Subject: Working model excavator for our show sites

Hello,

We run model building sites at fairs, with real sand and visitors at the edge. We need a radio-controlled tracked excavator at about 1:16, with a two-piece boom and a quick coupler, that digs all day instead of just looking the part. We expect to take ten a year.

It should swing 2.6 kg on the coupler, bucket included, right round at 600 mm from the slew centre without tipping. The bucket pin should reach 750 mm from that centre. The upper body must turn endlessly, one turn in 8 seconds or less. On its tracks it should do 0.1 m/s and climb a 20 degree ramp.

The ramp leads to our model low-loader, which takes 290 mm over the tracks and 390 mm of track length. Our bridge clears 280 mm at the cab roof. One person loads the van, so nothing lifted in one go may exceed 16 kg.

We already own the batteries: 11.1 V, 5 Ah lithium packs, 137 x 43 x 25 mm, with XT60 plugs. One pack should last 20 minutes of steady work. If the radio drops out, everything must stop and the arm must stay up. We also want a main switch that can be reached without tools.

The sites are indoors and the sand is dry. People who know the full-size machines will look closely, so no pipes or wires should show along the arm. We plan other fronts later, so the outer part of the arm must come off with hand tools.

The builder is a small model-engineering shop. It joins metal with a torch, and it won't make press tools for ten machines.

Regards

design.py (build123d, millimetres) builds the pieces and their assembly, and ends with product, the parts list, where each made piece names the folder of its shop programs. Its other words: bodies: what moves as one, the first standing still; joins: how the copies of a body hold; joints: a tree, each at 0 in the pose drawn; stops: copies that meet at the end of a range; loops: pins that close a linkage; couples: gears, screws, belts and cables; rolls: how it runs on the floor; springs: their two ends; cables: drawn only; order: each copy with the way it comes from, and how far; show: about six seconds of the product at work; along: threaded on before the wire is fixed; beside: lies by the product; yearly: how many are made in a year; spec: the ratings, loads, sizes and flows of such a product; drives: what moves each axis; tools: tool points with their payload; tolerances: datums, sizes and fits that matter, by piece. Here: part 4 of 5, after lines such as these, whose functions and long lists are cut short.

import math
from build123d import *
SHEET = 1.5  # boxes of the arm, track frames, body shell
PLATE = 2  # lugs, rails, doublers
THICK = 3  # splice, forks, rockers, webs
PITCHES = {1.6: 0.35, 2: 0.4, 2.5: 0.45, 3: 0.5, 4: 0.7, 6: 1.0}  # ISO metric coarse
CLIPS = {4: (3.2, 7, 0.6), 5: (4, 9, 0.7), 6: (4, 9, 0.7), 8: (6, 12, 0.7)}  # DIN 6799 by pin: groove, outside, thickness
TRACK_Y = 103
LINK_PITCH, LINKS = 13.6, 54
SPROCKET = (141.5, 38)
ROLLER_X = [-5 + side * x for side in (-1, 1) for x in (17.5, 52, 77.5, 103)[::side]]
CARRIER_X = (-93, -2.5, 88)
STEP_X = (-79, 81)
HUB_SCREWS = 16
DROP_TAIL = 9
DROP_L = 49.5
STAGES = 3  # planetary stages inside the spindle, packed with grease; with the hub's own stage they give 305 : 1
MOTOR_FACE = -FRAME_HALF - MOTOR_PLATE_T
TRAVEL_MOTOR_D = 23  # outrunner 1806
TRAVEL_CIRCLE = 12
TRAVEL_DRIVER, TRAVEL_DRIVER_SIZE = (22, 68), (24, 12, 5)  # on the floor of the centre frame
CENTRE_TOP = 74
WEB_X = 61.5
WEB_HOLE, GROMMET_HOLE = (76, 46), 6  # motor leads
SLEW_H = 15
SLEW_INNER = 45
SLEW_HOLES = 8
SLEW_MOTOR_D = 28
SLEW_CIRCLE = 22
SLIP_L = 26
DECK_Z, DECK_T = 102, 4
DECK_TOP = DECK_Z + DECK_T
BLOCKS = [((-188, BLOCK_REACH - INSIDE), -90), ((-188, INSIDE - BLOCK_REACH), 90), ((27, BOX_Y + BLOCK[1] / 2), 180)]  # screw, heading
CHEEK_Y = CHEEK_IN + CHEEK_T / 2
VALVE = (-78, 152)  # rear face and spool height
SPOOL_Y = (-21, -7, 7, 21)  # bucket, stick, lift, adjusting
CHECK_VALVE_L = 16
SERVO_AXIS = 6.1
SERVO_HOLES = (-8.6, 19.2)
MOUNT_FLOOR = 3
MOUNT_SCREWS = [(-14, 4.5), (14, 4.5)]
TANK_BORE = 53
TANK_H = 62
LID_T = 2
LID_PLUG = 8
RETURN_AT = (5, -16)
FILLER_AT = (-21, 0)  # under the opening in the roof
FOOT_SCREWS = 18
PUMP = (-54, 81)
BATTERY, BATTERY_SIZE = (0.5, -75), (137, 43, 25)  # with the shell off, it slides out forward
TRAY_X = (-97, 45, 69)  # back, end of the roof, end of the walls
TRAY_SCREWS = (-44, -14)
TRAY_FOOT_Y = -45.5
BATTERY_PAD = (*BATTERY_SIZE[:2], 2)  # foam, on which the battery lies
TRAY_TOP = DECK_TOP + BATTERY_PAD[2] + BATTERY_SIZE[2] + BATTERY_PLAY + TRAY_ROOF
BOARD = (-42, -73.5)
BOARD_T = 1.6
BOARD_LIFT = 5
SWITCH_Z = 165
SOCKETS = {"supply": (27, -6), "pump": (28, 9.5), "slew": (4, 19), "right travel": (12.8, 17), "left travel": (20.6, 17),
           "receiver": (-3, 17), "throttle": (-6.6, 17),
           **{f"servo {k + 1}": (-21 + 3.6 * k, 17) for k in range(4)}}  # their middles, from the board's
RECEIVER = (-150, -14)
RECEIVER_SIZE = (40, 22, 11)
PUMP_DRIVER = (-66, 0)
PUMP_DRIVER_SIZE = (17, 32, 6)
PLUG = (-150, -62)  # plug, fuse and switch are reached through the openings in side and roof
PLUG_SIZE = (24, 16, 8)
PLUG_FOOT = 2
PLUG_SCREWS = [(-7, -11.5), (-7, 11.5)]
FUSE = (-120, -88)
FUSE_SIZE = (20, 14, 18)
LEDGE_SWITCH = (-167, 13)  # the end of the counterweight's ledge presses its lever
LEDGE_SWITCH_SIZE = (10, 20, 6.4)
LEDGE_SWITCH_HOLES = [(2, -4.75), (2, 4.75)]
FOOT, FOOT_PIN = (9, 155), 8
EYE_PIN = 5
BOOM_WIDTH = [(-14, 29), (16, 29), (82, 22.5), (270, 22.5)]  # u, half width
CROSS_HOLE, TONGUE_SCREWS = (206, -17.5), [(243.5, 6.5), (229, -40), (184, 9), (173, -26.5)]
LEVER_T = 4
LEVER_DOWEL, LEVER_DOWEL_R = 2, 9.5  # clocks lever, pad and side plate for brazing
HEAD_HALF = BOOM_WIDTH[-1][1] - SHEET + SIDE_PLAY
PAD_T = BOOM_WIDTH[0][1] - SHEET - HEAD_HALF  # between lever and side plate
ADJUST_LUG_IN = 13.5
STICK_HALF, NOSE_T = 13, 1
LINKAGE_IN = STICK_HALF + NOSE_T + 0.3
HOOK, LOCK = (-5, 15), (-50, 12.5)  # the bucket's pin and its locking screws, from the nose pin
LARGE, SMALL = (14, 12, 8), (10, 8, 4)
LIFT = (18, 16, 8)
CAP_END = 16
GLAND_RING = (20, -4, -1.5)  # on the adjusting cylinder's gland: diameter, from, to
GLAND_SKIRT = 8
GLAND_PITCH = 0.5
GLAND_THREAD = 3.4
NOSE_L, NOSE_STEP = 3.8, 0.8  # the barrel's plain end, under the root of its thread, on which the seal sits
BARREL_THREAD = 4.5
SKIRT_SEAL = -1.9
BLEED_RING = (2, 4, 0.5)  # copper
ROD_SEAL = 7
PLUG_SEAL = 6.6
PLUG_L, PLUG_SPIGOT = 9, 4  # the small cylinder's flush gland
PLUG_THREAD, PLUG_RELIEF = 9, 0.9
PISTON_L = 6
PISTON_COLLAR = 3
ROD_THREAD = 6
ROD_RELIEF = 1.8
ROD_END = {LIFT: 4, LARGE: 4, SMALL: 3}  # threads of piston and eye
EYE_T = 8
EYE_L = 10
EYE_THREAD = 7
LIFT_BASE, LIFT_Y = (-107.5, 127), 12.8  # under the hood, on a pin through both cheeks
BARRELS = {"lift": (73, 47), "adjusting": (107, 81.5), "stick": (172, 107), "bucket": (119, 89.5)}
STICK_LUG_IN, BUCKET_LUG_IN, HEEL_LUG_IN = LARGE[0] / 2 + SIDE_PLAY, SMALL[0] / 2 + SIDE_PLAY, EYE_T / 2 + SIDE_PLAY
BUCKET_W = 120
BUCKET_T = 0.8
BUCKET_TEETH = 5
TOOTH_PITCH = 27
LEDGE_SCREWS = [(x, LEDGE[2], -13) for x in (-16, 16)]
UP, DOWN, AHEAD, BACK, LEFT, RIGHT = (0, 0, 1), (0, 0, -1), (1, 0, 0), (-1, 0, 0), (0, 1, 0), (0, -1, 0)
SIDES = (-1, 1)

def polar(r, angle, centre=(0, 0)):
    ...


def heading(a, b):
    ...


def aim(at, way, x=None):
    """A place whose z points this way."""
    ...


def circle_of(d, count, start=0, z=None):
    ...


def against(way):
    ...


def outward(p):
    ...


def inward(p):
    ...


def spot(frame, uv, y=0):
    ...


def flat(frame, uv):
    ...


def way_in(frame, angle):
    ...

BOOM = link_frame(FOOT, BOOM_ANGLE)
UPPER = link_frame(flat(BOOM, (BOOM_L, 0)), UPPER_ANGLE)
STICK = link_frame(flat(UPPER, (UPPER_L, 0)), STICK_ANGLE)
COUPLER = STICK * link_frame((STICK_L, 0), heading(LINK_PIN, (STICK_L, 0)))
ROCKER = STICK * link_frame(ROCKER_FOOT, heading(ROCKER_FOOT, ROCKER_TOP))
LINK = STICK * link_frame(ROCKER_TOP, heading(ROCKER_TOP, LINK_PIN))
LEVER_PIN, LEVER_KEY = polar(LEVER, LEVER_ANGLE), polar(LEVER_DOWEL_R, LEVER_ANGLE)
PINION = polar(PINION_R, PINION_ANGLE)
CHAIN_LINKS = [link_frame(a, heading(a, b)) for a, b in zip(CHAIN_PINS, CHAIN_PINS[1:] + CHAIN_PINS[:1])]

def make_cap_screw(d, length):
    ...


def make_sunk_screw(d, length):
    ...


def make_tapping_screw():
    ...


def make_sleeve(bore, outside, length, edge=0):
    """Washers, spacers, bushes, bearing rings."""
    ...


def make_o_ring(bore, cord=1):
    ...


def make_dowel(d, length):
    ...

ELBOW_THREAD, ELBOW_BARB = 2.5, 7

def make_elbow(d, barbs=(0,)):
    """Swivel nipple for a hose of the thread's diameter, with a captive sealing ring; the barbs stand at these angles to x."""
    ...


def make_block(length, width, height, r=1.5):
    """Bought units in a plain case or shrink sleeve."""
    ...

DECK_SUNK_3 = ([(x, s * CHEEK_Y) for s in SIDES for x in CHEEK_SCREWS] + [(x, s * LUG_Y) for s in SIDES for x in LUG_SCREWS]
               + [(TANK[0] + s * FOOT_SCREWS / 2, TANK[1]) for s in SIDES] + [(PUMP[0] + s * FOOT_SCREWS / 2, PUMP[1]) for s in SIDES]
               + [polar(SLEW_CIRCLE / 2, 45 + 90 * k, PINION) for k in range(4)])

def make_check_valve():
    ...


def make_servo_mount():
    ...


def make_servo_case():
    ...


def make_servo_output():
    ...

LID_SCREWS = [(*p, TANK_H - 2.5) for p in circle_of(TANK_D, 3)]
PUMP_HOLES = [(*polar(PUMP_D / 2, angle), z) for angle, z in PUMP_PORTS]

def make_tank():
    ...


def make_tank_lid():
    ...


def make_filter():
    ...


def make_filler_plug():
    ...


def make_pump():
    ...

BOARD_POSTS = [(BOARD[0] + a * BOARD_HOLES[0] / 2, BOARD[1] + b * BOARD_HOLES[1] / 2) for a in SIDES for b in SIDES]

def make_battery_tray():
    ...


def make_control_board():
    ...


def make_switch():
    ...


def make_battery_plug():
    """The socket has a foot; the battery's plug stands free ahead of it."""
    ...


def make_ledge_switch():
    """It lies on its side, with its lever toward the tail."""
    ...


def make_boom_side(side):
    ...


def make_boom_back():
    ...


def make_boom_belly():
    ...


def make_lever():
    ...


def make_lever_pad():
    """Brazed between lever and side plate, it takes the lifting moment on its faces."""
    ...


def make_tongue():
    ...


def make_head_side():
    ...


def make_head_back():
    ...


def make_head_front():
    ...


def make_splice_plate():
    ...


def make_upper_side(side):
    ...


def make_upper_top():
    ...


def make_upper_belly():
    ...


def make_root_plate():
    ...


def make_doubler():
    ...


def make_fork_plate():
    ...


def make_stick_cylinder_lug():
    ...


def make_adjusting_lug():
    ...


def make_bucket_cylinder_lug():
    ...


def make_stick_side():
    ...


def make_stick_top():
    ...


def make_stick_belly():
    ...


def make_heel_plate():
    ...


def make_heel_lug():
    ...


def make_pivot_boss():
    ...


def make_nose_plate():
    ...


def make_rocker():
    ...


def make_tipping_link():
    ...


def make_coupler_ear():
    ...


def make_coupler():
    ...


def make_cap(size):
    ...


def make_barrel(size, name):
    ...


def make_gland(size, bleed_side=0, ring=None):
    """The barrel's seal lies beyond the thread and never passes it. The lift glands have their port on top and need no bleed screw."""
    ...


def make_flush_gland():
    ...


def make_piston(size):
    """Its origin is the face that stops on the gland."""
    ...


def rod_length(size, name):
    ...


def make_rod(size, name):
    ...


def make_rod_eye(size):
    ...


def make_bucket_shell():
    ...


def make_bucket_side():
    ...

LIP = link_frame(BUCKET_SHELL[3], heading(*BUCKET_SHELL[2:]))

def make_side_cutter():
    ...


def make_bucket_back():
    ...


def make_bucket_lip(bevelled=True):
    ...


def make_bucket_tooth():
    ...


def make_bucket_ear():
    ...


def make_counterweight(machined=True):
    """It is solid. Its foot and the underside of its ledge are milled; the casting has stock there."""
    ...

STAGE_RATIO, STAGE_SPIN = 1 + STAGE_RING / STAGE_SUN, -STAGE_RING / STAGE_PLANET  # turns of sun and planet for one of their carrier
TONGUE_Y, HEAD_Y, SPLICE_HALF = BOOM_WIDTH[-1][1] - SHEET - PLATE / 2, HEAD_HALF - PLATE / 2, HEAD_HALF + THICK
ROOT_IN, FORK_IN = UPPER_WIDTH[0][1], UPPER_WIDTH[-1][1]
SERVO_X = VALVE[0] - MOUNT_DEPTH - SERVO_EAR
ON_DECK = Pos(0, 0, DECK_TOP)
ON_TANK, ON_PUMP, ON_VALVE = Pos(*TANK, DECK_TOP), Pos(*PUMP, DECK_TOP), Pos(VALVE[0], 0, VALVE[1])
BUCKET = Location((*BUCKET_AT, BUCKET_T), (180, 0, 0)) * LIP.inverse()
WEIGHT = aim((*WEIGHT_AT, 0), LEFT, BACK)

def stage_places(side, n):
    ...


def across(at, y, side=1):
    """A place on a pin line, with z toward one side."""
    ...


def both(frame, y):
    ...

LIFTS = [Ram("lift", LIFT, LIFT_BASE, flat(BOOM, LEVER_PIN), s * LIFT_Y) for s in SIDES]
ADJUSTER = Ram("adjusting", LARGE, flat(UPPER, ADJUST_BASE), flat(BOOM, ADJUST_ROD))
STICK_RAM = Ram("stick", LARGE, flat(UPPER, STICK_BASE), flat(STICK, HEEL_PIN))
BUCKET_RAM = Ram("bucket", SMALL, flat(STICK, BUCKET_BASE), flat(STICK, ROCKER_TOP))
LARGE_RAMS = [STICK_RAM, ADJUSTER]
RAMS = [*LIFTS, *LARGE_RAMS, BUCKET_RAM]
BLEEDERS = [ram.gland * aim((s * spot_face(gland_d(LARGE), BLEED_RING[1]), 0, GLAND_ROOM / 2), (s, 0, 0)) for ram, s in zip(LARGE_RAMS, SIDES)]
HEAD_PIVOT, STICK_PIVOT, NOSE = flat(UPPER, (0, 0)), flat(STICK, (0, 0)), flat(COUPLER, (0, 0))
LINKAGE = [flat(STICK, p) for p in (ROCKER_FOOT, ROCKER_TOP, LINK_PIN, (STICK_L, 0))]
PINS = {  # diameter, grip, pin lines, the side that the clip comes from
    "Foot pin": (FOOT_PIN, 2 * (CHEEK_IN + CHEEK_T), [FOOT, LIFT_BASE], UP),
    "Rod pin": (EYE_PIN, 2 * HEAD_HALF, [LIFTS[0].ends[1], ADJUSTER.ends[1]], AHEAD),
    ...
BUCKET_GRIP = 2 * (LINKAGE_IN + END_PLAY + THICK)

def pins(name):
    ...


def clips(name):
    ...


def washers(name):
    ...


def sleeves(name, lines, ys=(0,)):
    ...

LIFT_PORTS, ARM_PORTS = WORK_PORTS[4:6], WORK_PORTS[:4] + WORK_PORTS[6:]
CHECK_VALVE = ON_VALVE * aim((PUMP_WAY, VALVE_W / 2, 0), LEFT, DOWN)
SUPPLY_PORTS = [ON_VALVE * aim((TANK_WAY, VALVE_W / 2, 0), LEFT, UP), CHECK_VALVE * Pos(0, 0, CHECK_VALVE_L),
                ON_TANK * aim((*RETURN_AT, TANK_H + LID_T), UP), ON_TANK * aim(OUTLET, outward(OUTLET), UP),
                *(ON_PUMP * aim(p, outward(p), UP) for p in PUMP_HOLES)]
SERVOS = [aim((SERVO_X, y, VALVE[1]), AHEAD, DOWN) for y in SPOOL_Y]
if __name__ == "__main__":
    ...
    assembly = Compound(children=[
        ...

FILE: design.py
        ON_VALVE * make_servo_mount(),  # Servo mount-1
        *[ON_VALVE * aim((-MOUNT_FLOOR, *p), BACK) * make_cap_screw(2.5, 8) for p in MOUNT_SCREWS],  # Mount screw
        *[at * make_servo_case() for at in SERVOS],  # Valve servo
        *[at * make_servo_output() for at in SERVOS],  # Valve servo output
        *[at * aim((-z, 0, 0), DOWN) * make_cap_screw(2, 6) for at in SERVOS for z in SERVO_HOLES],  # Servo screw
        *[at * make_elbow(3) for at in ARM_PORTS],  # Valve elbow
        *[at * make_elbow(3, (90, -90)) for at in LIFT_PORTS],  # Valve tee
        CHECK_VALVE * make_check_valve(),  # Check valve-1
        *[at * make_elbow(4) for at in SUPPLY_PORTS],  # Supply elbow
        ON_TANK * make_tank(),  # Tank-1
        ON_TANK * make_tank_lid(),  # Tank lid-1
        ON_TANK * Pos(0, 0, TANK_H - LID_PLUG + 2) * make_o_ring(TANK_BORE - 2),  # Lid seal-1
        *[ON_TANK * aim(p, outward(p), UP) * make_cap_screw(2, 6) for p in LID_SCREWS],  # Lid screw
        ON_TANK * Pos(*RETURN_AT, TANK_H - LID_PLUG) * make_filter(),  # Return filter-1
        ON_TANK * Pos(*FILLER_AT, TANK_H + LID_T) * make_filler_plug(),  # Filler plug-1
        ON_PUMP * make_pump(),  # Pump-1
        ON_DECK * Pos(*BATTERY) * make_block(*BATTERY_PAD, 0.3),  # Battery pad-1
        ON_DECK * Pos(*BATTERY, BATTERY_PAD[2]) * make_block(*BATTERY_SIZE),  # Battery-1
        Location() * make_battery_tray(),  # Battery tray-1
        *[Pos(x, TRAY_FOOT_Y, DECK_TOP + THICK) * make_cap_screw(3, 6) for x in TRAY_SCREWS],  # Tray screw
        Pos(*BOARD, TRAY_TOP + BOARD_LIFT) * make_control_board(),  # Control board-1
        *[Pos(*p, TRAY_TOP + BOARD_LIFT + BOARD_T) * make_tapping_screw() for p in BOARD_POSTS],  # Board screw
        aim((TRAY_X[0], BATTERY[1], SWITCH_Z), BACK, LEFT) * make_switch(),  # Main switch-1
        ON_DECK * Pos(*RECEIVER) * make_block(*RECEIVER_SIZE),  # Receiver-1
        ON_DECK * Pos(*PUMP_DRIVER) * make_block(*PUMP_DRIVER_SIZE),  # Pump controller-1
        ON_DECK * Pos(*PLUG) * make_battery_plug(),  # Battery plug-1
        *[ON_DECK * Pos(*PLUG, PLUG_FOOT) * Pos(*p) * make_cap_screw(2.5, 6) for p in PLUG_SCREWS],  # Plug screw
        ON_DECK * Pos(*FUSE) * make_block(*FUSE_SIZE),  # Fuse-1
        ON_DECK * Pos(*LEDGE_SWITCH) * make_ledge_switch(),  # Ledge switch-1
        *[ON_DECK * Pos(*LEDGE_SWITCH, LEDGE_SWITCH_SIZE[2]) * Pos(*p) * make_cap_screw(2, 10) for p in LEDGE_SWITCH_HOLES],  # Ledge switch screw

        BOOM * make_boom_side(-1),  # Boom side right-1
        BOOM * make_boom_side(1),  # Boom side left-1
        BOOM * make_boom_back(),  # Boom back-1
        BOOM * make_boom_belly(),  # Boom belly-1
        *[bush for bush in sleeves("Foot bush", [FOOT])],  # Foot bush
        *[at * make_lever() for at in both(BOOM, HEAD_HALF - LEVER_T / 2)],  # Lever
        *[at * Rot(90, 0, 0) * make_lever_pad() for at in both(BOOM, HEAD_HALF + PAD_T / 2)],  # Lever pad
        *[across(flat(BOOM, LEVER_KEY), s * BOOM_WIDTH[0][1], -s) * make_dowel(LEVER_DOWEL, 12) for s in SIDES],  # Lever dowel
        *[at * make_tongue() for at in both(BOOM, TONGUE_Y)],  # Tongue
        *[across(flat(BOOM, p), s * BOOM_WIDTH[-1][1], s) * make_cap_screw(2, 4) for s in SIDES for p in TONGUE_SCREWS],  # Tongue screw
        *[at * make_head_side() for at in both(BOOM, HEAD_Y)],  # Head side
        BOOM * make_head_back(),  # Head back-1
        BOOM * make_head_front(),  # Head front-1
        *[bush for bush in sleeves("Head bush", [HEAD_PIVOT])],  # Head bush
        *[at * make_splice_plate() for at in both(BOOM, HEAD_HALF + THICK / 2)],  # Splice plate
        UPPER * make_upper_side(-1),  # Upper side right-1
        UPPER * make_upper_side(1),  # Upper side left-1
        UPPER * make_upper_top(),  # Upper top-1
        UPPER * make_upper_belly(),  # Upper belly-1
        *[at * make_root_plate() for at in both(UPPER, ROOT_IN + PLATE / 2)],  # Root plate
        *[at * make_doubler() for at in both(UPPER, ROOT_IN + PLATE + THICK / 2)],  # Doubler
        *[at * make_fork_plate() for at in both(UPPER, FORK_IN + THICK / 2)],  # Fork plate
        *[at * make_stick_cylinder_lug() for at in both(UPPER, STICK_LUG_IN + PLATE / 2)],  # Stick cylinder lug
        *[at * make_adjusting_lug() for at in both(UPPER, ADJUST_LUG_IN + PLATE / 2)],  # Adjusting lug
        *[at * make_stick_side() for at in both(STICK, STICK_HALF - SHEET / 2)],  # Stick side
        STICK * make_stick_top(),  # Stick top-1
        STICK * make_stick_belly(),  # Stick belly-1
        STICK * make_heel_plate(),  # Heel plate-1
        *[at * make_heel_lug() for at in both(STICK, HEEL_LUG_IN + PLATE / 2)],  # Heel lug
        *[at * make_bucket_cylinder_lug() for at in both(STICK, BUCKET_LUG_IN + PLATE / 2)],  # Bucket cylinder lug
        *[at * make_pivot_boss() for at in both(STICK, STICK_HALF + THICK / 2)],  # Pivot boss
        *[at * make_nose_plate() for at in both(STICK, STICK_HALF + NOSE_T / 2)],  # Nose plate
        *[bush for bush in sleeves("Stick bush", [STICK_PIVOT])],  # Stick bush
        *[bush for bush in sleeves("Nose bush", LINKAGE[::3])],  # Nose bush
        *[at * make_rocker() for at in both(ROCKER, LINKAGE_IN + THICK / 2)],  # Rocker
        LINK * make_tipping_link(),  # Tipping link-1
        *[at * make_coupler_ear() for at in both(COUPLER, LINKAGE_IN + THICK / 2)],  # Coupler ear
        COUPLER * make_coupler(),  # Coupler-1

        *[pin for pin in pins("Foot pin")],  # Foot pin
        *[clip for clip in clips("Foot pin")],  # Foot pin clip
        *[pin for pin in pins("Rod pin")],  # Rod pin
        *[clip for clip in clips("Rod pin")],  # Rod pin clip
        *[pin for pin in pins("Splice pin")],  # Splice pin
        *[clip for clip in clips("Splice pin")],  # Splice pin clip
        *[pin for pin in pins("Head pin")],  # Head pin
        *[clip for clip in clips("Head pin")],  # Head pin clip
        *[washer for washer in washers("Head pin")],  # Head pin washer
        *[pin for pin in pins("Stick pin")],  # Stick pin
        *[clip for clip in clips("Stick pin")],  # Stick pin clip
        *[washer for washer in washers("Stick pin")],  # Stick pin washer
        *[pin for pin in pins("Adjusting cylinder pin")],  # Adjusting cylinder pin
        *[clip for clip in clips("Adjusting cylinder pin")],  # Adjusting cylinder pin clip
        *[pin for pin in pins("Stick cylinder pin")],  # Stick cylinder pin
        *[clip for clip in clips("Stick cylinder pin")],  # Stick cylinder pin clip
        *[pin for pin in pins("Bucket cylinder pin")],  # Bucket cylinder pin
        *[clip for clip in clips("Bucket cylinder pin")],  # Bucket cylinder pin clip
        *[pin for pin in pins("Heel pin")],  # Heel pin
        *[clip for clip in clips("Heel pin")],  # Heel pin clip
        *[washer for washer in washers("Heel pin")],  # Heel pin washer
        *[pin for pin in pins("Linkage pin")],  # Linkage pin
        *[clip for clip in clips("Linkage pin")],  # Linkage pin clip
        *[washer for washer in washers("Linkage pin")],  # Linkage pin washer
        *[spacer for spacer in sleeves("Lift spacer", [LIFTS[0].ends[1]])],  # Lift spacer
        *[spacer for spacer in sleeves("Anchor spacer", [LIFT_BASE], [k * 2 * LIFT_Y for k in (-1, 0, 1)])],  # Anchor spacer
        *[spacer for spacer in sleeves("Rod spacer", [ADJUSTER.ends[1]], [s * (HEAD_HALF - PLATE + EYE_T / 2) / 2 for s in SIDES])],  # Rod spacer
        *[spacer for spacer in sleeves("Cap spacer", [ADJUSTER.ends[0]], [s * (ADJUST_LUG_IN + LARGE[0] / 2) / 2 for s in SIDES])],  # Cap spacer

        *[ram.cap * make_cap(LIFT) for ram in LIFTS],  # Lift cap
        *[ram.cap * make_cap(LARGE) for ram in LARGE_RAMS],  # Cylinder cap
        BUCKET_RAM.cap * make_cap(SMALL),  # Small cylinder cap-1
        *[ram.barrel * make_barrel(LIFT, "lift") for ram in LIFTS],  # Lift barrel
        STICK_RAM.barrel * make_barrel(LARGE, "stick"),  # Stick barrel-1
        ADJUSTER.barrel * make_barrel(LARGE, "adjusting"),  # Adjusting barrel-1
        BUCKET_RAM.barrel * make_barrel(SMALL, "bucket"),  # Bucket barrel-1
        *[ram.gland * make_gland(LIFT) for ram in LIFTS],  # Lift gland
        STICK_RAM.gland * make_gland(LARGE, -1),  # Gland-1
        ADJUSTER.gland * make_gland(LARGE, 1, GLAND_RING),  # Adjusting gland-1
        BUCKET_RAM.gland * make_flush_gland(),  # Flush gland-1
        *[ram.mouth * Pos(0, 0, SKIRT_SEAL) * make_o_ring(LIFT[0] - 1) for ram in LIFTS],  # Lift barrel seal
        *[ram.mouth * Pos(0, 0, SKIRT_SEAL) * make_o_ring(LARGE[0] - 1) for ram in LARGE_RAMS],  # Barrel seal
        *[ram.mouth * Pos(0, 0, ROD_SEAL) * make_o_ring(ram.size[2]) for ram in LIFTS + LARGE_RAMS],  # Rod seal
        BUCKET_RAM.mouth * Pos(0, 0, PLUG_SEAL) * make_o_ring(SMALL[2]),  # Small rod seal-1
        *[at * make_sleeve(*BLEED_RING) for at in BLEEDERS],  # Bleed ring
        *[at * Pos(0, 0, BLEED_RING[2]) * make_cap_screw(2, 3) for at in BLEEDERS],  # Bleed screw
        *[ram.cap_port * make_elbow(3) for ram in RAMS],  # Cap elbow
        *[ram.gland_port * make_elbow(3) for ram in RAMS],  # Gland elbow
        *[ram.piston * make_piston(LIFT) for ram in LIFTS],  # Lift piston
        *[ram.piston * make_piston(LARGE) for ram in LARGE_RAMS],  # Piston
        BUCKET_RAM.piston * make_piston(SMALL),  # Small piston-1
        *[ram.piston * Pos(0, 0, -PISTON_COLLAR - PISTON_L / 2) * make_o_ring(LIFT[1] - 2) for ram in LIFTS],  # Lift piston seal
        *[ram.piston * Pos(0, 0, -PISTON_COLLAR - PISTON_L / 2) * make_o_ring(LARGE[1] - 2) for ram in LARGE_RAMS],  # Piston seal
        BUCKET_RAM.piston * Pos(0, 0, -PISTON_L / 2) * make_o_ring(SMALL[1] - 2),  # Small piston seal-1
        *[ram.piston * make_rod(LIFT, "lift") for ram in LIFTS],  # Lift rod
        STICK_RAM.piston * make_rod(LARGE, "stick"),  # Stick rod-1
        ADJUSTER.piston * make_rod(LARGE, "adjusting"),  # Adjusting rod-1
        BUCKET_RAM.piston * make_rod(SMALL, "bucket"),  # Bucket rod-1
        *[ram.eye * make_rod_eye(LARGE) for ram in LIFTS + LARGE_RAMS],  # Rod eye
        BUCKET_RAM.eye * make_rod_eye(SMALL),  # Small rod eye-1

        BUCKET * make_bucket_shell(),  # Bucket shell-1
        *[at * make_bucket_side() for at in both(BUCKET, (BUCKET_W - BUCKET_T) / 2)],  # Bucket side
        *[at * make_side_cutter() for at in both(BUCKET, (BUCKET_W + BUCKET_T) / 2)],  # Side cutter
        BUCKET * make_bucket_back(),  # Bucket back-1
        BUCKET * LIP * make_bucket_lip(),  # Bucket lip-1
        *[BUCKET * LIP * Pos(0, (k - BUCKET_TEETH // 2) * TOOTH_PITCH, -SHEET) * make_bucket_tooth() for k in range(BUCKET_TEETH)],  # Bucket tooth
        *[at * make_bucket_ear() for at in both(BUCKET, (BUCKET_GRIP - THICK) / 2)],  # Bucket ear
        BUCKET * across(HOOK, -BUCKET_GRIP / 2) * make_dowel(EYE_PIN, BUCKET_GRIP),  # Hook pin-1
        *[BUCKET * across(LOCK, s * BUCKET_GRIP / 2, s) * make_cap_screw(3, 8) for s in SIDES],  # Locking screw
        WEIGHT * make_counterweight(),  # Counterweight-1
        *[WEIGHT * aim((x, y - DECK_T, z), RIGHT) * make_sunk_screw(4, 10) for x, y, z in LEDGE_SCREWS],  # Counterweight screw
    ])


def made(material, finish, *names, **more):
    return {name: {"folder": name.lower().replace(" ", "_"), "material": material, "finish": finish, **more} for name in names}


def bought(what, *names, **more):
    return {name: {"bought": what, **more} for name in names}


def thread(male, d, start, end, pitch=None):
    return {"male": male, "d": d, "pitch": pitch or PITCHES[d], "from": list(start), "to": list(end)}


def tapped(d, depth, way, *points):
    return [thread(False, d, p, Vector(p) + Vector(way) * depth) for p in points]

def rod_threads(size, name):
    return [thread(True, ROD_END[size], (0, 0, z + s * ROD_RELIEF), (0, 0, z + s * ROD_THREAD)) for z, s in ((0, -1), (rod_length(size, name), 1))]


def barrel_thread(size, name):
    end = BARRELS[name][0] - CAP_END - NOSE_L * (size != SMALL)
    return [thread(size != SMALL, PLUG_THREAD if size == SMALL else size[0], (0, 0, end), (0, 0, end - BARREL_THREAD), GLAND_PITCH)]


def gland_thread(size):
    return [thread(False, size[0], (0, 0, -GLAND_SKIRT), (0, 0, GLAND_THREAD - GLAND_SKIRT), GLAND_PITCH)]


def of(name, count=1, lot=0):
    """The copies of a piece, in lots of this count."""
    return [f"{name}-{lot * count + k + 1}" for k in range(count)]


def one(*names, lot=0):
    return [f"{name}-{lot + 1}" for name in names]


def pair(*names):
    return [copy for name in names for copy in of(name, 2)]


def pinned(name, lot=0, washers=False):
    return one(name, f"{name} clip", lot=lot) + of(f"{name} washer", 2 * washers, lot)


def joined(how, these, those):
    return [[a, b, how] for a in these for b in those]


def paired(how, these, those):
    return [[a, b, how] for a, b in zip(these, those)]


def hinge(name, on, moves, at, y=0, **more):
    return {"name": name, "type": "hinge", "on": on, "moves": moves, "at": [at[0], y, at[1]], "axis": list(RIGHT), **more}


def put(way, travel, *lots):
    return {"put": [copy for lot in lots for copy in lot], "from": list(way), "travel": travel}


def group(name, first, *steps):
    return {"group": name, "steps": [{"put": first}, *steps]}


def each_side(travel, *names):
    return [put((0, s, 0), travel, one(name, lot=k)) for name in names for k, s in enumerate(SIDES)]


def pin_up(name, lot=0, washers=False):
    d, grip, _, side = PINS[name]
    steps = [put((0, s, 0), 10, [copy]) for s, copy in zip(SIDES, of(f"{name} washer", 2 * washers, lot))]
    return [*steps, put(RIGHT, grip + 10, one(name, lot=lot)), put(side, 12, one(f"{name} clip", lot=lot))]


def force(ram, pressure):
    """The stick and bucket cylinders lift by pulling, on the ring round the rod."""
    _, bore, rod = ram.size
    return round(pressure * math.pi * (bore**2 - rod**2 * (ram in (STICK_RAM, BUCKET_RAM))) / 4)


def off(frame, line, side):
    """Square to a cover plate, on its left (1) or right (-1)."""
    return way_in(frame, heading(*line[:2]) + 90 * side)


def normal(place):
    return tuple(Plane(place).z_dir)


TRACKS = [(0, -1, "right"), (1, 1, "left")]
WHEELS = len(ROLLER_X) + len(CARRIER_X) + 1
RAM_NAMES = ["right lift", "left lift", "stick", "adjusting", "bucket"]
RAM_PINS = [("house", "base boom"), ("house", "base boom"), ("upper boom", "stick"), ("upper boom", "base boom"), ("stick", "rocker")]
CAPS = pair("Lift cap", "Cylinder cap") + one("Small cylinder cap")
PISTONS, EYES = pair("Lift piston", "Piston") + one("Small piston"), of("Rod eye", 4) + one("Small rod eye")
TUBES, RODS = ([*of(f"Lift {part}", 2), *one(f"Stick {part}", f"Adjusting {part}", f"Bucket {part}")] for part in ("barrel", "rod"))
GLANDS = pair("Lift gland") + one("Gland", "Adjusting gland", "Flush gland")
ROD_SEALS, PISTON_SEALS = of("Rod seal", 4) + one("Small rod seal"), pair("Lift piston seal", "Piston seal") + one("Small piston seal")
BARREL_SEALS = [[copy] for copy in pair("Lift barrel seal", "Barrel seal")] + [[]]
BLEED_PARTS = [[], [], one("Bleed ring", "Bleed screw"), one("Bleed ring", "Bleed screw", lot=1), []]
SHELL = one("Hood", "Side panel", "Step cover", "Box wall", "Well wall", "Tail beam", "Battery stop") + of("Shell block", len(BLOCKS))
SHAFTS = ["motor", *(f"carrier {n + 1}" for n in range(STAGES))]
BOOM_SIDES, UPPER_SIDES = one("Boom side right", "Boom side left"), one("Upper side right", "Upper side left")
ALONG_BOOM, ALONG_UPPER = way_in(BOOM, 0), way_in(UPPER, 0)


def shafts(k):
    """The motor's rotor and the carriers of one track: the shaft, its sun, and its planets' pins."""
    carriers = one("Travel motor rotor", lot=k) + of("Planet carrier", STAGES - 1, k) + one("Output carrier", lot=k)
    suns = one("Motor pinion", lot=k) + of("Stage sun", STAGES - 1, k) + one("Sun gear", lot=k)
    return list(zip(carriers, suns, [[], *(of("Stage pin", 3, STAGES * k + n) for n in range(STAGES))]))


def stage_planets(k, s, name):
    """Body, copy and place of each planet in one spindle, and the body that carries it."""
    return [(f"{name} planet {n + 1}{letter}", copy, at, f"{name} {SHAFTS[n + 1]}") for n in range(STAGES)
            for letter, copy, at in zip("abc", of("Stage planet", 3, STAGES * k + n), stage_places(s, n))]


def stage_couples(k, s, name):
    """From the output back to the motor: a carrier rolls its planets on the ring, and they turn their sun."""
    couples = []
    for n in range(STAGES)[::-1]:
        planets = stage_planets(k, s, name)[3 * n:3 * n + 3]
        couples += [{"follows": body, "drive": carrier, "ratio": STAGE_SPIN, "between": [copy, f"Gearbox ring-{k + 1}"]}
                    for body, copy, _, carrier in planets]
        couples.append({"follows": f"{name} {SHAFTS[n]}", "drive": planets[0][0], "ratio": STAGE_RATIO / STAGE_SPIN,
                        "between": [shafts(k)[n][1], planets[0][1]]})
    return couples


def track_joins(k):
    fittings = {"Frame end": 1, "Drive bracket": 1, "Roller rail": 2, "Idler guide": 2, "Step pad": 1, "Step": len(STEP_X),
                "Carrier post": len(CARRIER_X)}
    return [
        *joined("solder", one("Track frame", lot=k), [copy for name, count in fittings.items() for copy in of(name, count, k)]),
        *paired("solder", of("Roller rail", 2, k), of("Idler guide", 2, k)),
        *joined("press", one("Idler", lot=k), of("Idler bush", 2, k)),
        *joined("solder", one("Drive bracket", lot=k), one("Frame end", lot=k)),
        *joined("glue", one("Idler fork", lot=k), one("Recoil stud", lot=k)),  # thread lock
        *joined("press", one("Spindle", lot=k), of("Planet pin", 3, k) + one("Output bush", lot=k)),
        *paired("press", one("Gearbox ring", "Travel motor rotor", "Track chain", lot=k), one("Motor plate", "Motor pinion", "Closing pin", lot=k)),
        *[[carrier, pin, "press"] for carrier, _, pins in shafts(k) for pin in pins],
        *joined("press", one("Sprocket", lot=k), of("Hub bearing outer ring", 2, k)),
        *joined("stake", one("Track chain", lot=k), of("Track shoe", LINKS, k)),
    ]


def track_order(k, s, name):
    out, into, axles, axle_clips = (0, s, 0), (0, -s, 0), of("Axle", WHEELS, k), of("Axle clip", WHEELS, k)
    bushes, inner, outer = of("Idler bush", 2, k), of("Hub bearing inner ring", 2, k), of("Hub bearing outer ring", 2, k)
    return [
        group(f"{name} recoil unit", one("Idler fork", lot=k), put(AHEAD, 15, one("Recoil stud", lot=k)), put(AHEAD, 50, one("Recoil spring", lot=k)),
              put(AHEAD, 20, one("Spring seat", lot=k)), put(AHEAD, 15, one("Tensioner", lot=k))),
        put(DOWN, 60, [f"@{name} recoil unit"]), put(UP, 20, of("Seat screw", 2, k)),
        group(f"{name} idler", one("Idler", lot=k), put(into, 12, bushes[:1]), put(out, 12, bushes[1:])),
        put(BACK, 60, [f"@{name} idler"]), put(DOWN, 30, of("Track roller", len(ROLLER_X), k)), put(UP, 30, of("Carrier roller", len(CARRIER_X), k)),
        put(out, 45, axles), put(DOWN, 8, axle_clips),
        group(f"{name} sprocket", one("Sprocket", lot=k), put(into, 12, inner[:1], outer[:1]), put(out, 12, inner[1:], outer[1:])),
        group(f"{name} motor", one("Motor plate", lot=k), put(into, 15, one("Travel motor", "Travel motor rotor", lot=k)),
              put(out, 10, of("Travel motor screw", 2, k)), put(out, 10, one("Motor pinion", lot=k))),
        *[group(f"{name} {body}", [carrier], put(into, 10, pins), *[put(out, 10, [sun])] * (body != SHAFTS[-1]))
          for body, (carrier, sun, pins) in zip(SHAFTS[1:], shafts(k)[1:])],
        group(f"{name} gearbox", one("Gearbox ring", lot=k), put(into, 15, [f"@{name} motor"]),
              *[put(out, 25, lot) for n in range(STAGES) for lot in (of("Stage planet", 3, STAGES * k + n), [f"@{name} {SHAFTS[n + 1]}"])]),
        group(f"{name} final drive", one("Spindle", lot=k), put(out, 12, of("Planet pin", 3, k), one("Output bush", lot=k)),
              put(into, 35, [f"@{name} gearbox"]),
              put(out, 30, [f"@{name} sprocket"]), put(out, 15, one("Hub circlip", lot=k)), put(out, 15, one("Ring gear", lot=k)),
              put(out, 12, one("Sun gear", lot=k)), put(out, 12, of("Planet gear", 3, k)),
              put(out, 10, one("Hub cover", lot=k)), put(out, 18, of("Hub screw", HUB_SCREWS, k))),
        put(out, 60, [f"@{name} final drive"]), put(into, 35, of("Spindle screw", 4, k)), put(into, 20, one("Motor cover", lot=k)),
        put(into, 22, of("Cover screw", 2, k)),
        # The open chain is laid round the wheels and closed by its last pin; each shoe is then riveted on over a dolly
        {"put": one("Track chain", lot=k), "in_place": "wound"}, put(out, 40, one("Closing pin", lot=k)),
        *[put(way_in(link, -90), 6, [shoe]) for link, shoe in zip(CHAIN_LINKS, of("Track shoe", LINKS, k))],
    ]


def ram_order(k):
    ram, name = RAMS[k], RAM_NAMES[k]
    return [
        group(f"{name} rod", [RODS[k]], put(against(ram.way), 12, [PISTONS[k]]), put(against(ram.way), 12, [PISTON_SEALS[k]])),
        group(f"{name} gland", [GLANDS[k]], put(ram.way, 10, [ROD_SEALS[k]]), *[put(against(ram.way), 10, [seal]) for seal in BARREL_SEALS[k]]),
        group(f"{name} cylinder", [TUBES[k]], put(against(ram.way), 10, [CAPS[k]]), put(ram.way, 190, [f"@{name} rod"]),
              put(ram.way, 130, [f"@{name} gland"]), put(ram.way, 12, [EYES[k]]),
              put(normal(ram.cap_port), 10, one("Cap elbow", lot=k)), put(normal(ram.gland_port), 10, one("Gland elbow", lot=k)),
              *[put(against(ram.up) if ram is ADJUSTER else ram.up, 8, [copy]) for copy in BLEED_PARTS[k]]),
    ]


def via(body, frame, uv, y, angle):
    return [body, list(spot(frame, uv, y)), list(way_in(frame, angle))]


def run(*points, body="house"):
    """Points of a lead on one body, each with its direction."""
    return [[body, list(at), list(Vector(way).normalized())] for at, way in points]


def barb(body, elbow, d=3, sense=1, angle=0):
    """Where a hose leaves (1) or reaches (-1) a nipple."""
    nipple = elbow * Rot(0, 0, angle)
    return [body, list((nipple * Pos(ELBOW_BARB - 2, 0, d / 2 + 1)).position), list(Vector(way_in(nipple, 0)) * sense)]


def socket(name, pin=(0, 0), sense=-1):
    return ((BOARD[0] + SOCKETS[name][0] + pin[0], BOARD[1] + SOCKETS[name][1] + pin[1], TRAY_TOP + BOARD_LIFT + BOARD_T), (0, 0, sense))


def cable(d, finish, *through):
    return {"d": d, "finish": finish, "through": list(through)}


def arm_hose(port, lane, *onward):
    """From the valve over the foot bush, up the inside of the base boom and over the head bush; its waves there are the slack."""
    start = barb("house", port)
    return cable(3, "black rubber", start, *run(((-44, start[1][1] + 6 * start[2][1] + 1, start[1][2]), (1, lane / 100 - start[1][1] / 100, 0))),
                 *[via("base boom", BOOM, at, lane, angle) for at, angle in HOSE_WAVES],
                 via("upper boom", UPPER, (14, 8), lane, -8), *onward)


def along(body, ram, z, y, sense):
    return [body, list((ram.base * Pos(0, y, z)).position), list(Vector(ram.way) * sense)]


def bucket_hose(port, lane, y, *onward):
    return arm_hose(port, lane, via("upper boom", UPPER, (120, 0), lane, 0), via("upper boom", UPPER, (256, -2), y, 3),
                    via("stick", STICK, (-2, 15), y, 50), *onward)


HOSE_WAVES = [((26, 7), -10), ((58, -14), 0), ((92, 10), 0), ((130, -24), 0), ((170, 12), 0), ((212, -26), 0), ((250, 2), 0), ((282, -5), 0),
              ((314, 7), 18)]
HOSES = [
    bucket_hose(ARM_PORTS[0], -6, 9.2, via("stick", STICK, (20, 41.5), 9.2, 45), along("bucket barrel", BUCKET_RAM, 55, 9, 1),
                barb("bucket barrel", BUCKET_RAM.gland_port, sense=-1)),
    bucket_hose(ARM_PORTS[1], -10, 5.4, via("stick", STICK, (20, 37), 5.4, 35), via("stick", STICK, (27, 49), 6.2, 100),
                barb("bucket barrel", BUCKET_RAM.cap_port, sense=-1)),
    arm_hose(ARM_PORTS[2], 2, via("upper boom", UPPER, (58, 5), 12, 5), via("upper boom", UPPER, (80, 15.5), 12.2, 42),
             along("stick barrel", STICK_RAM, 60, 11.5, 1), barb("stick barrel", STICK_RAM.gland_port, sense=-1)),
    arm_hose(ARM_PORTS[3], -2, via("upper boom", UPPER, (72, 8), 8.4, 0), via("upper boom", UPPER, (86, 19), 8.4, 90),
             barb("stick barrel", STICK_RAM.cap_port, sense=-1)),
    arm_hose(ARM_PORTS[4], 6, via("upper boom", UPPER, (42, -4), 6, -25), via("upper boom", UPPER, (110, -16), 8, -10),
             via("upper boom", UPPER, (143, -29.5), 8, -50), barb("adjusting barrel", ADJUSTER.cap_port, sense=-1)),
    arm_hose(ARM_PORTS[5], 10, via("upper boom", UPPER, (42, -4), 10, -25), via("upper boom", UPPER, (140, -12), 11.5, -5),
             via("upper boom", UPPER, (158, -28), 11.6, -90), along("adjusting barrel", ADJUSTER, 48, 12, 1),
             barb("adjusting barrel", ADJUSTER.gland_port, sense=-1)),
    *[cable(3, "black rubber", barb("house", LIFT_PORTS[0], angle=-90 * s), *run(((-70, s * 23, 135), (-0.7, s * 0.4, -0.7))),
            barb(f"{name} lift barrel", LIFTS[k].cap_port, sense=-1)) for k, s, name in TRACKS],
    *[cable(3, "black rubber", barb("house", LIFT_PORTS[1], angle=-90 * s), *run(((-45, s * 21.5, 138), (1, 0, -0.15))),
            barb(f"{name} lift barrel", LIFTS[k].gland_port, sense=-1)) for k, s, name in TRACKS],
    cable(4, "black rubber", barb("house", SUPPLY_PORTS[3], 4), *run(((-66, 51, 134), (1, 0.35, -0.1))), barb("house", SUPPLY_PORTS[4], 4, -1)),
    cable(4, "black rubber", barb("house", SUPPLY_PORTS[5], 4), barb("house", SUPPLY_PORTS[1], 4, -1)),
    cable(4, "black rubber", barb("house", SUPPLY_PORTS[0], 4), *run(((-78, 44, 171), (-1, 0.6, 0.55))), barb("house", SUPPLY_PORTS[2], 4, -1)),
]
BATTERY_END, PLUG_ENDS, FUSE_END = BATTERY[0] - BATTERY_SIZE[0] / 2, [PLUG[0] + s * PLUG_SIZE[0] / 2 for s in SIDES], FUSE[0] - FUSE_SIZE[0] / 2
POLES, XT60, XT30 = [(-1, "red plastic"), (1, "black plastic")], 7.2, 5
PLUG_Z, TERMINAL_X = DECK_TOP + PLUG_FOOT + PLUG_SIZE[2] / 2, TRAY_X[0] + 22
LEADS = [
    *[cable(3, colour, *run(((BATTERY_END, PLUG[1] + s * XT60 / 2, PLUG_Z), BACK), ((-105, PLUG[1] + s * XT60 / 2, PLUG_Z + 7), BACK),
                            ((PLUG_ENDS[1], PLUG[1] + s * XT60 / 2, PLUG_Z), BACK))) for s, colour in POLES],
    cable(3, "red plastic", *run(((PLUG_ENDS[0], PLUG[1] - XT60 / 2, PLUG_Z), BACK), ((-173, -77, PLUG_Z), RIGHT), ((-162, FUSE[1], PLUG_Z), AHEAD),
                                 ((FUSE_END, FUSE[1], PLUG_Z), AHEAD))),
    cable(3, "red plastic", *run(((FUSE[0], FUSE[1], DECK_TOP + FUSE_SIZE[2]), UP), ((-113, -66, 143), (0.4, 1, 0.4)),
                                 ((-93, -51, 158), (1, 0.1, 0.6)), ((TERMINAL_X, BATTERY[1] + 10.4, SWITCH_Z), RIGHT))),
    cable(3, "red plastic", *run(((TERMINAL_X, BATTERY[1], SWITCH_Z + 3.1), UP), ((-65, -78, 178), (1, -0.2, 0)), ((-29, -83, 178), AHEAD),
                                 socket("supply", (0, -XT60 / 2)))),
    cable(3, "black plastic", *run(((PLUG_ENDS[0], PLUG[1] + XT60 / 2, PLUG_Z), BACK), ((-173, -48, 117), (0, 1, 0.5)),
                                   ((-160, -39, 125), (1, 0, 0.3)), ((-100, -48, 166), (1, -0.1, 0.6)), ((-66, -62, 178), (1, -0.6, 0)),
                                   ((-29, -76, 178), AHEAD), socket("supply", (0, XT60 / 2)))),
    *[cable(2.2, colour, *run(socket("pump", (0, s * XT30 / 2), 1), ((-28, -62 + s * 2.5, 170), BACK), ((-56, -51 + s * 2.5, 168), (-1, 0.5, -0.2)),
                              ((-66 + s * 2, -45, 146), DOWN), ((-66 + s * 2, -45, 123), DOWN), ((-66 + s * 2, -CHEEK_Y, DECK_TOP + 4), LEFT),
                              ((-66 + s * 2, -PUMP_DRIVER_SIZE[1] / 2, 109), LEFT))) for s, colour in POLES],
    cable(1.1, "white plastic", *run(socket("throttle", sense=1), ((-52, -49, 155), (-0.5, 1, 0)), ((-58, -43, 140), DOWN), ((-58, -43, 120), DOWN),
                                     ((-58, -CHEEK_Y, DECK_TOP + 4), LEFT), ((-60, -PUMP_DRIVER_SIZE[1] / 2, 109), LEFT))),
    cable(1.1, "white plastic", *run(((LEDGE_SWITCH[0] + LEDGE_SWITCH_SIZE[0] / 2, LEDGE_SWITCH[1], 109), AHEAD),
                                     ((PUMP_DRIVER[0] - PUMP_DRIVER_SIZE[0] / 2, 8, 109), AHEAD))),
    *[cable(1.6, "black plastic", *run(((PUMP_DRIVER[0] + 2.2 * k, PUMP_DRIVER_SIZE[1] / 2, 109), LEFT),
                                       ((-56 + 2.2 * k, CHEEK_Y, DECK_TOP + 4), (0.4, 1, 0)), ((-49.5 + 2.2 * k, 48, 126), UP),
                                       ((*polar(14, -85 + 9 * k, PUMP), 146), LEFT))) for k in (-1, 0, 1)],
    cable(1.1, "white plastic", *run(((RECEIVER[0] + RECEIVER_SIZE[0] / 2, RECEIVER[1], 112), AHEAD), ((-124, -26, 132), (0.3, -1, 0.8)),
                                     ((-95, -45, 134), (1, 0, 0.2)), ((-72, -41, 141), (1, 0, 0.6)), ((-49, -46, 161), (1, -0.8, 0)),
                                     socket("receiver"))),
    *[cable(1.1, "orange plastic", *run(((SERVO_X - 11.9, y, VALVE[1] - SERVO_AXIS), DOWN), ((SERVO_X - 14 - 1.3 * k, y - 7, 140 - k), RIGHT),
                                        ((-100, -38 - 1.3 * k, 143 + k), (1, -0.2, 0.3)),
                                        ((-76, -48 - k, 153 + k), (1, -0.5, 0.1)), socket(f"servo {k + 1}"))) for k, y in enumerate(SPOOL_Y)],
    *[cable(1.4, colour, *run(socket("slew", (s * 1.25, 0), 1), ((-48 + s, -38, 171), (-0.2, 1, 0.2)), ((-50 + s, 30, 174), LEFT),
                              ((*polar(SLEW_MOTOR_D / 2 - 0.15, -130 + 8 * s, PINION), 173), (0.65, 0.75, 0)))) for s, colour in POLES],
    *[cable(3, "grey plastic", *run(socket(f"{name} travel", sense=1), ((-36 + 2 * s, -44 + 2 * s, 159), (-1, 0.5, 0)),
                                    ((-51, -44 + 1.7 * s, 142), DOWN), ((-52 + 1.7 * s, -45, 124), DOWN),
                                    ((-52 + 1.7 * s, -CHEEK_Y, DECK_TOP + 3), LEFT),
                                    ((-46 + 1.5 * s, -12 - 0.8 * s, 107.8), (0.6, 1, 0)), ((-28, -1.7 * s, 107.8), AHEAD),
                                    ((-12, -1.7 * s, 107.8), AHEAD), ((0, -1.7 * s, 96), DOWN),
                                    ((0, -1.7 * s, CENTRE_TOP - PLATE + 11), DOWN))) for _, s, name in TRACKS],
    *[cable(3, "grey plastic", *run(((0, s * 3, CENTRE_TOP - PLATE - SLIP_L), DOWN), ((-1, s * 14, 36), (-0.1, s, 0)), ((-4, s * 52, 41), (0, s, 0)),
                                    ((TRAVEL_DRIVER[0] - TRAVEL_DRIVER_SIZE[0] / 2, s * TRAVEL_DRIVER[1], 40.5), AHEAD), body="undercarriage"))
      for s in SIDES],
    *[cable(3, "black plastic", *run(((TRAVEL_DRIVER[0] + TRAVEL_DRIVER_SIZE[0] / 2, s * TRAVEL_DRIVER[1], 40.5), AHEAD),
                                     ((WEB_X, s * WEB_HOLE[0], WEB_HOLE[1]), AHEAD), ((SPROCKET[0] - DROP_L - DROP_TAIL, s * 79, SPROCKET[1]), AHEAD),
                                     ((SPROCKET[0] - TRAVEL_MOTOR_D / 2, s * (TRACK_Y + MOTOR_FACE - 3.2), SPROCKET[1]), AHEAD),
                                     body="undercarriage")) for s in SIDES],
]
DECK_SCREWS = of("Deck screw", len(DECK_SUNK_3))
TRAVEL_MOTOR = "brushless outrunner motor 1806, 23 x 15, 1400 rpm/V, 11.1 V 30 W, knurled shaft 2"
SLEW_MOTOR = "brushed gear motor with flying leads, 28 x 71, 12 V 8 W, 60 rpm, 0.6 N m"
SLEW_BEARING = "bolted crossed roller bearing 35 x 95 x 15, static 22.3 kN"
SLIP_RING = "capsule slip ring 22 mm with flange, 6 ways, 5 A each"
SERVO = "hobby servo micro 16 g, metal gears, 0.3 N m"
BRASS_FITTING = {"material": "brass", "finish": "brass"}

product = {
    "name": "Radio-controlled crawler excavator",
    "yearly": 10,
    "pieces": {
        **made("brass C260", "brass", "Centre floor", "Centre web", "Centre top", "Bearing seat", "Track frame", "Frame end", "Roller rail",
               "Idler guide", "Step pad", "Step", "Carrier post", "Drive bracket", "Rocker", "Coupler ear",
               "Bucket shell", "Bucket side", "Side cutter", "Bucket back", "Bucket lip", "Bucket ear"),
        **made("brass C360", "brass", "Track roller", "Carrier roller", "Idler fork", "Spring seat", "Tensioner", "Motor cover", "Motor plate",
               "Planet gear", "Slew ring", "Shell block", "Tipping link", "Coupler", "Anchor spacer", "Lift spacer", "Rod spacer", "Cap spacer",
               "Lift cap", "Cylinder cap", "Small cylinder cap", "Bucket tooth"),
        **made("brass C360", "brass", "Lift barrel", threads=barrel_thread(LIFT, "lift")),
        **made("brass C360", "brass", "Stick barrel", threads=barrel_thread(LARGE, "stick")),
        **made("brass C360", "brass", "Adjusting barrel", threads=barrel_thread(LARGE, "adjusting")),
        **made("brass C360", "brass", "Bucket barrel", threads=barrel_thread(SMALL, "bucket")),
        **made("brass C360", "brass", "Lift piston", "Piston", threads=tapped(ROD_END[LARGE], PISTON_L, DOWN, (0, 0, 0))),
        **made("brass C360", "brass", "Small piston", threads=tapped(ROD_END[SMALL], PISTON_L, DOWN, (0, 0, 0))),
        **made("brass C360", "brass", "Rod eye", threads=tapped(ROD_END[LARGE], EYE_THREAD, UP, (0, 0, -EYE_L))),
        **made("brass C360", "brass", "Small rod eye", threads=tapped(ROD_END[SMALL], EYE_THREAD, UP, (0, 0, -EYE_L))),
        **made("brass C360", "#e6dcb4 paint", "Gland", "Adjusting gland", threads=gland_thread(LARGE)),
        **made("brass C360", "brass", "Lift gland", threads=gland_thread(LIFT)),
        **made("brass C360", "brass", "Flush gland", threads=[thread(True, PLUG_THREAD, (0, 0, -PLUG_RELIEF), (0, 0, -PLUG_SPIGOT), GLAND_PITCH)]),
        **made("stainless steel 303", "stainless steel", "Lift rod", threads=rod_threads(LIFT, "lift")),
        **made("stainless steel 303", "stainless steel", "Stick rod", threads=rod_threads(LARGE, "stick")),
        **made("steel C45", "blackened steel", "Adjusting rod", threads=rod_threads(LARGE, "adjusting")),
        **made("stainless steel 303", "stainless steel", "Bucket rod", threads=rod_threads(SMALL, "bucket")),
        **made("stainless steel 420", "stainless steel", *PINS, "Axle", "Spool"),
        **made("stainless steel 303", "stainless steel", "Spindle", "Sprocket", "Ring gear", "Gearbox ring", "Sun gear", "Slew pinion"),
        **made("alloy steel 42CrMo4", "steel", "Motor pinion", "Stage sun", "Stage planet", "Planet carrier", "Output carrier"),
        **made("cast iron", "steel", "Valve block"),
        **made("phosphor bronze", "bronze", "Foot bush", "Head bush", "Stick bush", "Nose bush"),
        **made("cast steel", "steel", "Track shoe"),
        **made("spring steel", "steel", "Recoil spring"),
        **made("aluminium 6061-T6", "aluminium", "Idler", "Hub cover", "Slew hub", "Deck", "Cheek", "Deck lug", "Apron",
               "Servo mount", "Tank", "Tank lid"),
        **made("galvanised steel DX51D", "zinc steel", "Step cover", "Box wall", "Well wall"),
        **made("mild steel S235", "zinc steel", "Boom side right", "Boom side left", "Boom back", "Boom belly", "Lever", "Lever pad", "Tongue",
               "Head side", "Head back", "Head front", "Splice plate",
               "Upper side right", "Upper side left", "Upper top", "Upper belly", "Root plate", "Doubler", "Fork plate", "Stick cylinder lug",
               "Adjusting lug",
               "Stick side", "Stick top", "Stick belly", "Heel plate", "Heel lug", "Bucket cylinder lug", "Pivot boss", "Nose plate"),
        **made("galvanised steel DX51D", "#3c403e paint", "Hood", "Side panel", "Tail beam"),
        **made("cast iron", "#ddd8c4 paint", "Counterweight"),
        **made("PA12", "white plastic", "Cab"),
        **made("PA12", "#3c403e paint", "Cab plinth"),
        **made("PA12", "#c8965a paint", "Cab roof"),
        **made("PA12", "black plastic", "Battery tray"),
        **made("FR4", "green", "Control board"),
        # The screws of the final drives, recoil units, slew and spools are set with thread lock; gallery plugs and bore caps with sealant.
        **bought("ISO4762 M1.6x12", "Hub screw"),
        **bought("ISO4762 M2x3", "Bleed screw"),
        **bought("ISO4762 M2x4", "Tongue screw", finish="blackened steel"),
        **bought("ISO4762 M2x5", "Slip ring screw"),
        **bought("ISO4762 M2x6", "Servo screw", "Lid screw"),
        **bought("ISO10642 M2x5", "Travel motor screw"),
        **bought("ISO4762 M2x10", "Ledge switch screw"),
        **bought("ISO4762 M2x20", "Cover screw"),
        **bought("ISO4762 M2.5x6", "Seat screw", "Apron screw", "Plug screw"),
        **bought("ISO4762 M2.5x8", "Spindle screw", "Mount screw"),
        **bought("ISO4762 M3x6", "Tray screw"),
        **bought("ISO4762 M3x8", "Locking screw"),
        **bought("ISO4762 M3x12", "Shell screw"),
        **bought("ISO4762 M3x25", "Valve screw"),
        **bought("ROD M3x50", "Recoil stud"),
        **bought("ISO4762 M4x25", "Slew ring screw"),
        **bought("ISO10642 M3x8", "Deck screw"),
        **bought("ISO10642 M3x16", "Cab screw"),
        **bought("ISO10642 M4x10", "Counterweight screw"),
        **bought("ISO10642 M4x25", "Slew hub screw"),
        **bought("ISO4026 M2x2", "Spool screw"),
        **bought("ISO4026 M3x4", "Pinion screw"),
        **bought("ISO4026 M4x4", "Gallery plug"),
        **bought("TAPPING 2.2x6.5", "Board screw"),
        **bought("ISO2338 4x10", "Planet pin"),
        **bought("ISO2338 2x12", "Lever dowel"),
        **bought("ISO2338 3x6", "Stage pin"),
        **bought("ISO2338 4x16", "Keeper pin"),
        **bought("ISO2338 5x35", "Hook pin"),
        **bought("ISO7089 M6", "Head pin washer", "Stick pin washer", **BRASS_FITTING),
        **bought("ISO7089 M5", "Heel pin washer", "Linkage pin washer", **BRASS_FITTING),
        **bought("ISO7089 M2", "Slip ring washer"),
        **bought("DIN6799 3.2", "Axle clip"),
        **{f"{name} clip": {"bought": f"DIN6799 {CLIPS[pin[0]][0]}"} for name, pin in PINS.items()},
        **bought("snap ring SW 25 for shafts, without lugs, 1.5 x 1.2, groove 24 x 1.3", "Hub circlip", material="spring steel",
                 finish="blackened steel", flexible=True),
        **bought("sealing cap DIN 443, 8 mm", "Bore cap", material="steel", finish="zinc steel"),
        **bought("copper sealing ring 2 x 4 x 0.5", "Bleed ring", material="copper", finish="copper"),
        **bought("ORING 4x1", "Small rod seal", material="rubber NBR"),
        **bought("ORING 6x1", "Spool seal", "Small piston seal", material="rubber NBR"),
        **bought("ORING 8x1", "Rod seal", material="rubber NBR"),
        **bought("ORING 10x1", "Piston seal", material="rubber NBR"),
        **bought("ORING 13x1", "Barrel seal", material="rubber NBR"),
        **bought("ORING 14x1", "Lift piston seal", material="rubber NBR"),
        **bought("ORING 17x1", "Lift barrel seal", material="rubber NBR"),
        **bought("ORING 51x1", "Lid seal", material="rubber NBR"),
        **bought("EPDM grommet, bore 4, hole 6, plate 3", "Grommet", material="rubber EPDM", finish="black rubber"),
        **bought("foam sheet 2 mm, self-adhesive, cut to 137 x 43", "Battery pad", material="foam", finish="black plastic"),
        **bought("foam strip 15 x 5, self-adhesive, cut to 30", "Battery stop", material="foam", finish="black plastic"),
        **bought("silicone tube 7.5 x 12.5, cut to 5", "Rotor sleeve", material="silicone", finish="white plastic"),
        **bought("sintered bronze bush 4 x 8 x 4", "Output bush", material="sintered bronze", finish="bronze"),
        **bought("sintered bronze bush 4 x 8 x 8", "Idler bush", material="sintered bronze", finish="bronze"),
        **bought("sealed ball bearing 6705-2RS, 25 x 32 x 4", "Hub bearing inner ring", "Hub bearing outer ring", material="bearing steel",
                 finish="steel", grams=3.5),
        **bought(SLEW_BEARING, "Slew bearing outer ring", material="bearing steel", finish="steel", grams=371),
        **bought(SLEW_BEARING, "Slew bearing inner ring", material="bearing steel", finish="steel", grams=249,
                 threads=tapped(4, SLEW_H, UP, *circle_of(SLEW_INNER, SLEW_HOLES, 22.5, 0))),
        **bought("model track chain with shoe rivets, pitch 13.6, 54 links", "Track chain", material="steel", finish="blackened steel"),
        **bought("closing pin 2.4 x 17 for the track chain", "Closing pin", material="steel", finish="blackened steel"),
        **bought(TRAVEL_MOTOR, "Travel motor", material="aluminium", finish="aluminium", grams=10,
                 threads=tapped(2, 3.5, DOWN, *circle_of(TRAVEL_CIRCLE, 2, 90, 0))),
        **bought(TRAVEL_MOTOR, "Travel motor rotor", material="steel", finish="steel", grams=8),
        **bought("reversing brushless speed controller 11.1 V 6 A, with a current limit set to 2.5 A", "Travel controller", material="PVC",
                 finish="black plastic", grams=3),
        **bought(SLEW_MOTOR, "Slew motor", material="steel", finish="steel", grams=165,
                 threads=tapped(3, 5, DOWN, *circle_of(SLEW_CIRCLE, 4, 45, 0))),
        **bought(SLEW_MOTOR, "Slew motor shaft", material="steel", finish="steel", grams=5),
        **bought(SLIP_RING, "Slip ring stator", material="ABS", finish="black plastic", grams=14),
        **bought(SLIP_RING, "Slip ring rotor", material="ABS", finish="black plastic", grams=4),
        **bought(SERVO, "Valve servo", material="ABS", finish="black plastic", grams=15.5),
        **bought(SERVO, "Valve servo output", grams=0.5, **BRASS_FITTING),
        **bought("hydraulic gear pump 0.6 l/min at 3 MPa with relief valve 4 MPa and brushless motor 11.1 V 60 W", "Pump", material="aluminium",
                 finish="aluminium", grams=140,
                 threads=tapped(3, 5, UP, *[(s * FOOT_SCREWS / 2, 0, 0) for s in SIDES])
                 + [t for p in PUMP_HOLES for t in tapped(4, 5, inward(p), p)]),
        **bought("swivel elbow nipple M3 with sealing ring and locking sleeve, for 3 mm hose, 20 MPa", "Valve elbow", "Cap elbow", "Gland elbow",
                 threads=[thread(True, 3, (0, 0, 0), (0, 0, -ELBOW_THREAD))], **BRASS_FITTING),
        **bought("swivel tee nipple M3 with sealing ring and locking sleeves, for 3 mm hose, 20 MPa", "Valve tee",
                 threads=[thread(True, 3, (0, 0, 0), (0, 0, -ELBOW_THREAD))], **BRASS_FITTING),
        **bought("swivel elbow nipple M4 with sealing ring and locking sleeve, for 4 mm hose", "Supply elbow",
                 threads=[thread(True, 4, (0, 0, 0), (0, 0, -ELBOW_THREAD))], **BRASS_FITTING),
        **bought("ball check valve M4 with sealing ring, 20 MPa", "Check valve",
                 threads=[thread(True, 4, (0, 0, 0), (0, 0, -4)), *tapped(4, 4, DOWN, (0, 0, CHECK_VALVE_L))], **BRASS_FITTING),
        **bought("sintered oil filter M4, 25 micron", "Return filter", material="sintered bronze", finish="bronze",
                 threads=[thread(True, 4, (0, 0, 0), (0, 0, 5))]),
        **bought("vented filler plug M6 with dipstick", "Filler plug", threads=[thread(True, 6, (0, 0, 0), (0, 0, -6))], **BRASS_FITTING),
        **bought("lithium polymer battery 11.1 V 5000 mAh with balancing protection board and thermistor", "Battery", material="PVC",
                 finish="blue plastic", grams=360),
        **bought("rectangular rocker switch 31 x 25, cut-out 28.5 x 22, 1-pole, 12 V DC 25 A", "Main switch", material="PA6",
                 finish="black plastic", grams=12),
        **bought("radio receiver 2.4 GHz, 10 channels, serial output, 5 V 0.3 W", "Receiver", material="ABS", finish="black plastic", grams=12),
        **bought("brushless speed controller 11.1 V 20 A", "Pump controller", material="PVC", finish="black plastic", grams=8),
        **bought("XT60 battery plug and socket with screw foot, 30 A", "Battery plug", material="PA6", finish="yellow plastic", grams=7),
        **bought("mini blade fuse 20 A in its holder", "Fuse", material="PA6", finish="black plastic", grams=8),
        **bought("sealed microswitch 20 x 10 x 6.4 with lever, leads and gold contacts, normally open", "Ledge switch", material="PA6",
                 finish="black plastic", grams=2),
    },
    "bodies": {
        "undercarriage": one("Centre floor"),
        **{f"{name} sprocket": one("Sprocket", "Ring gear", "Hub cover", lot=k) + of("Hub bearing outer ring", 2, k) + of("Hub screw", HUB_SCREWS, k)
           for k, _, name in TRACKS},
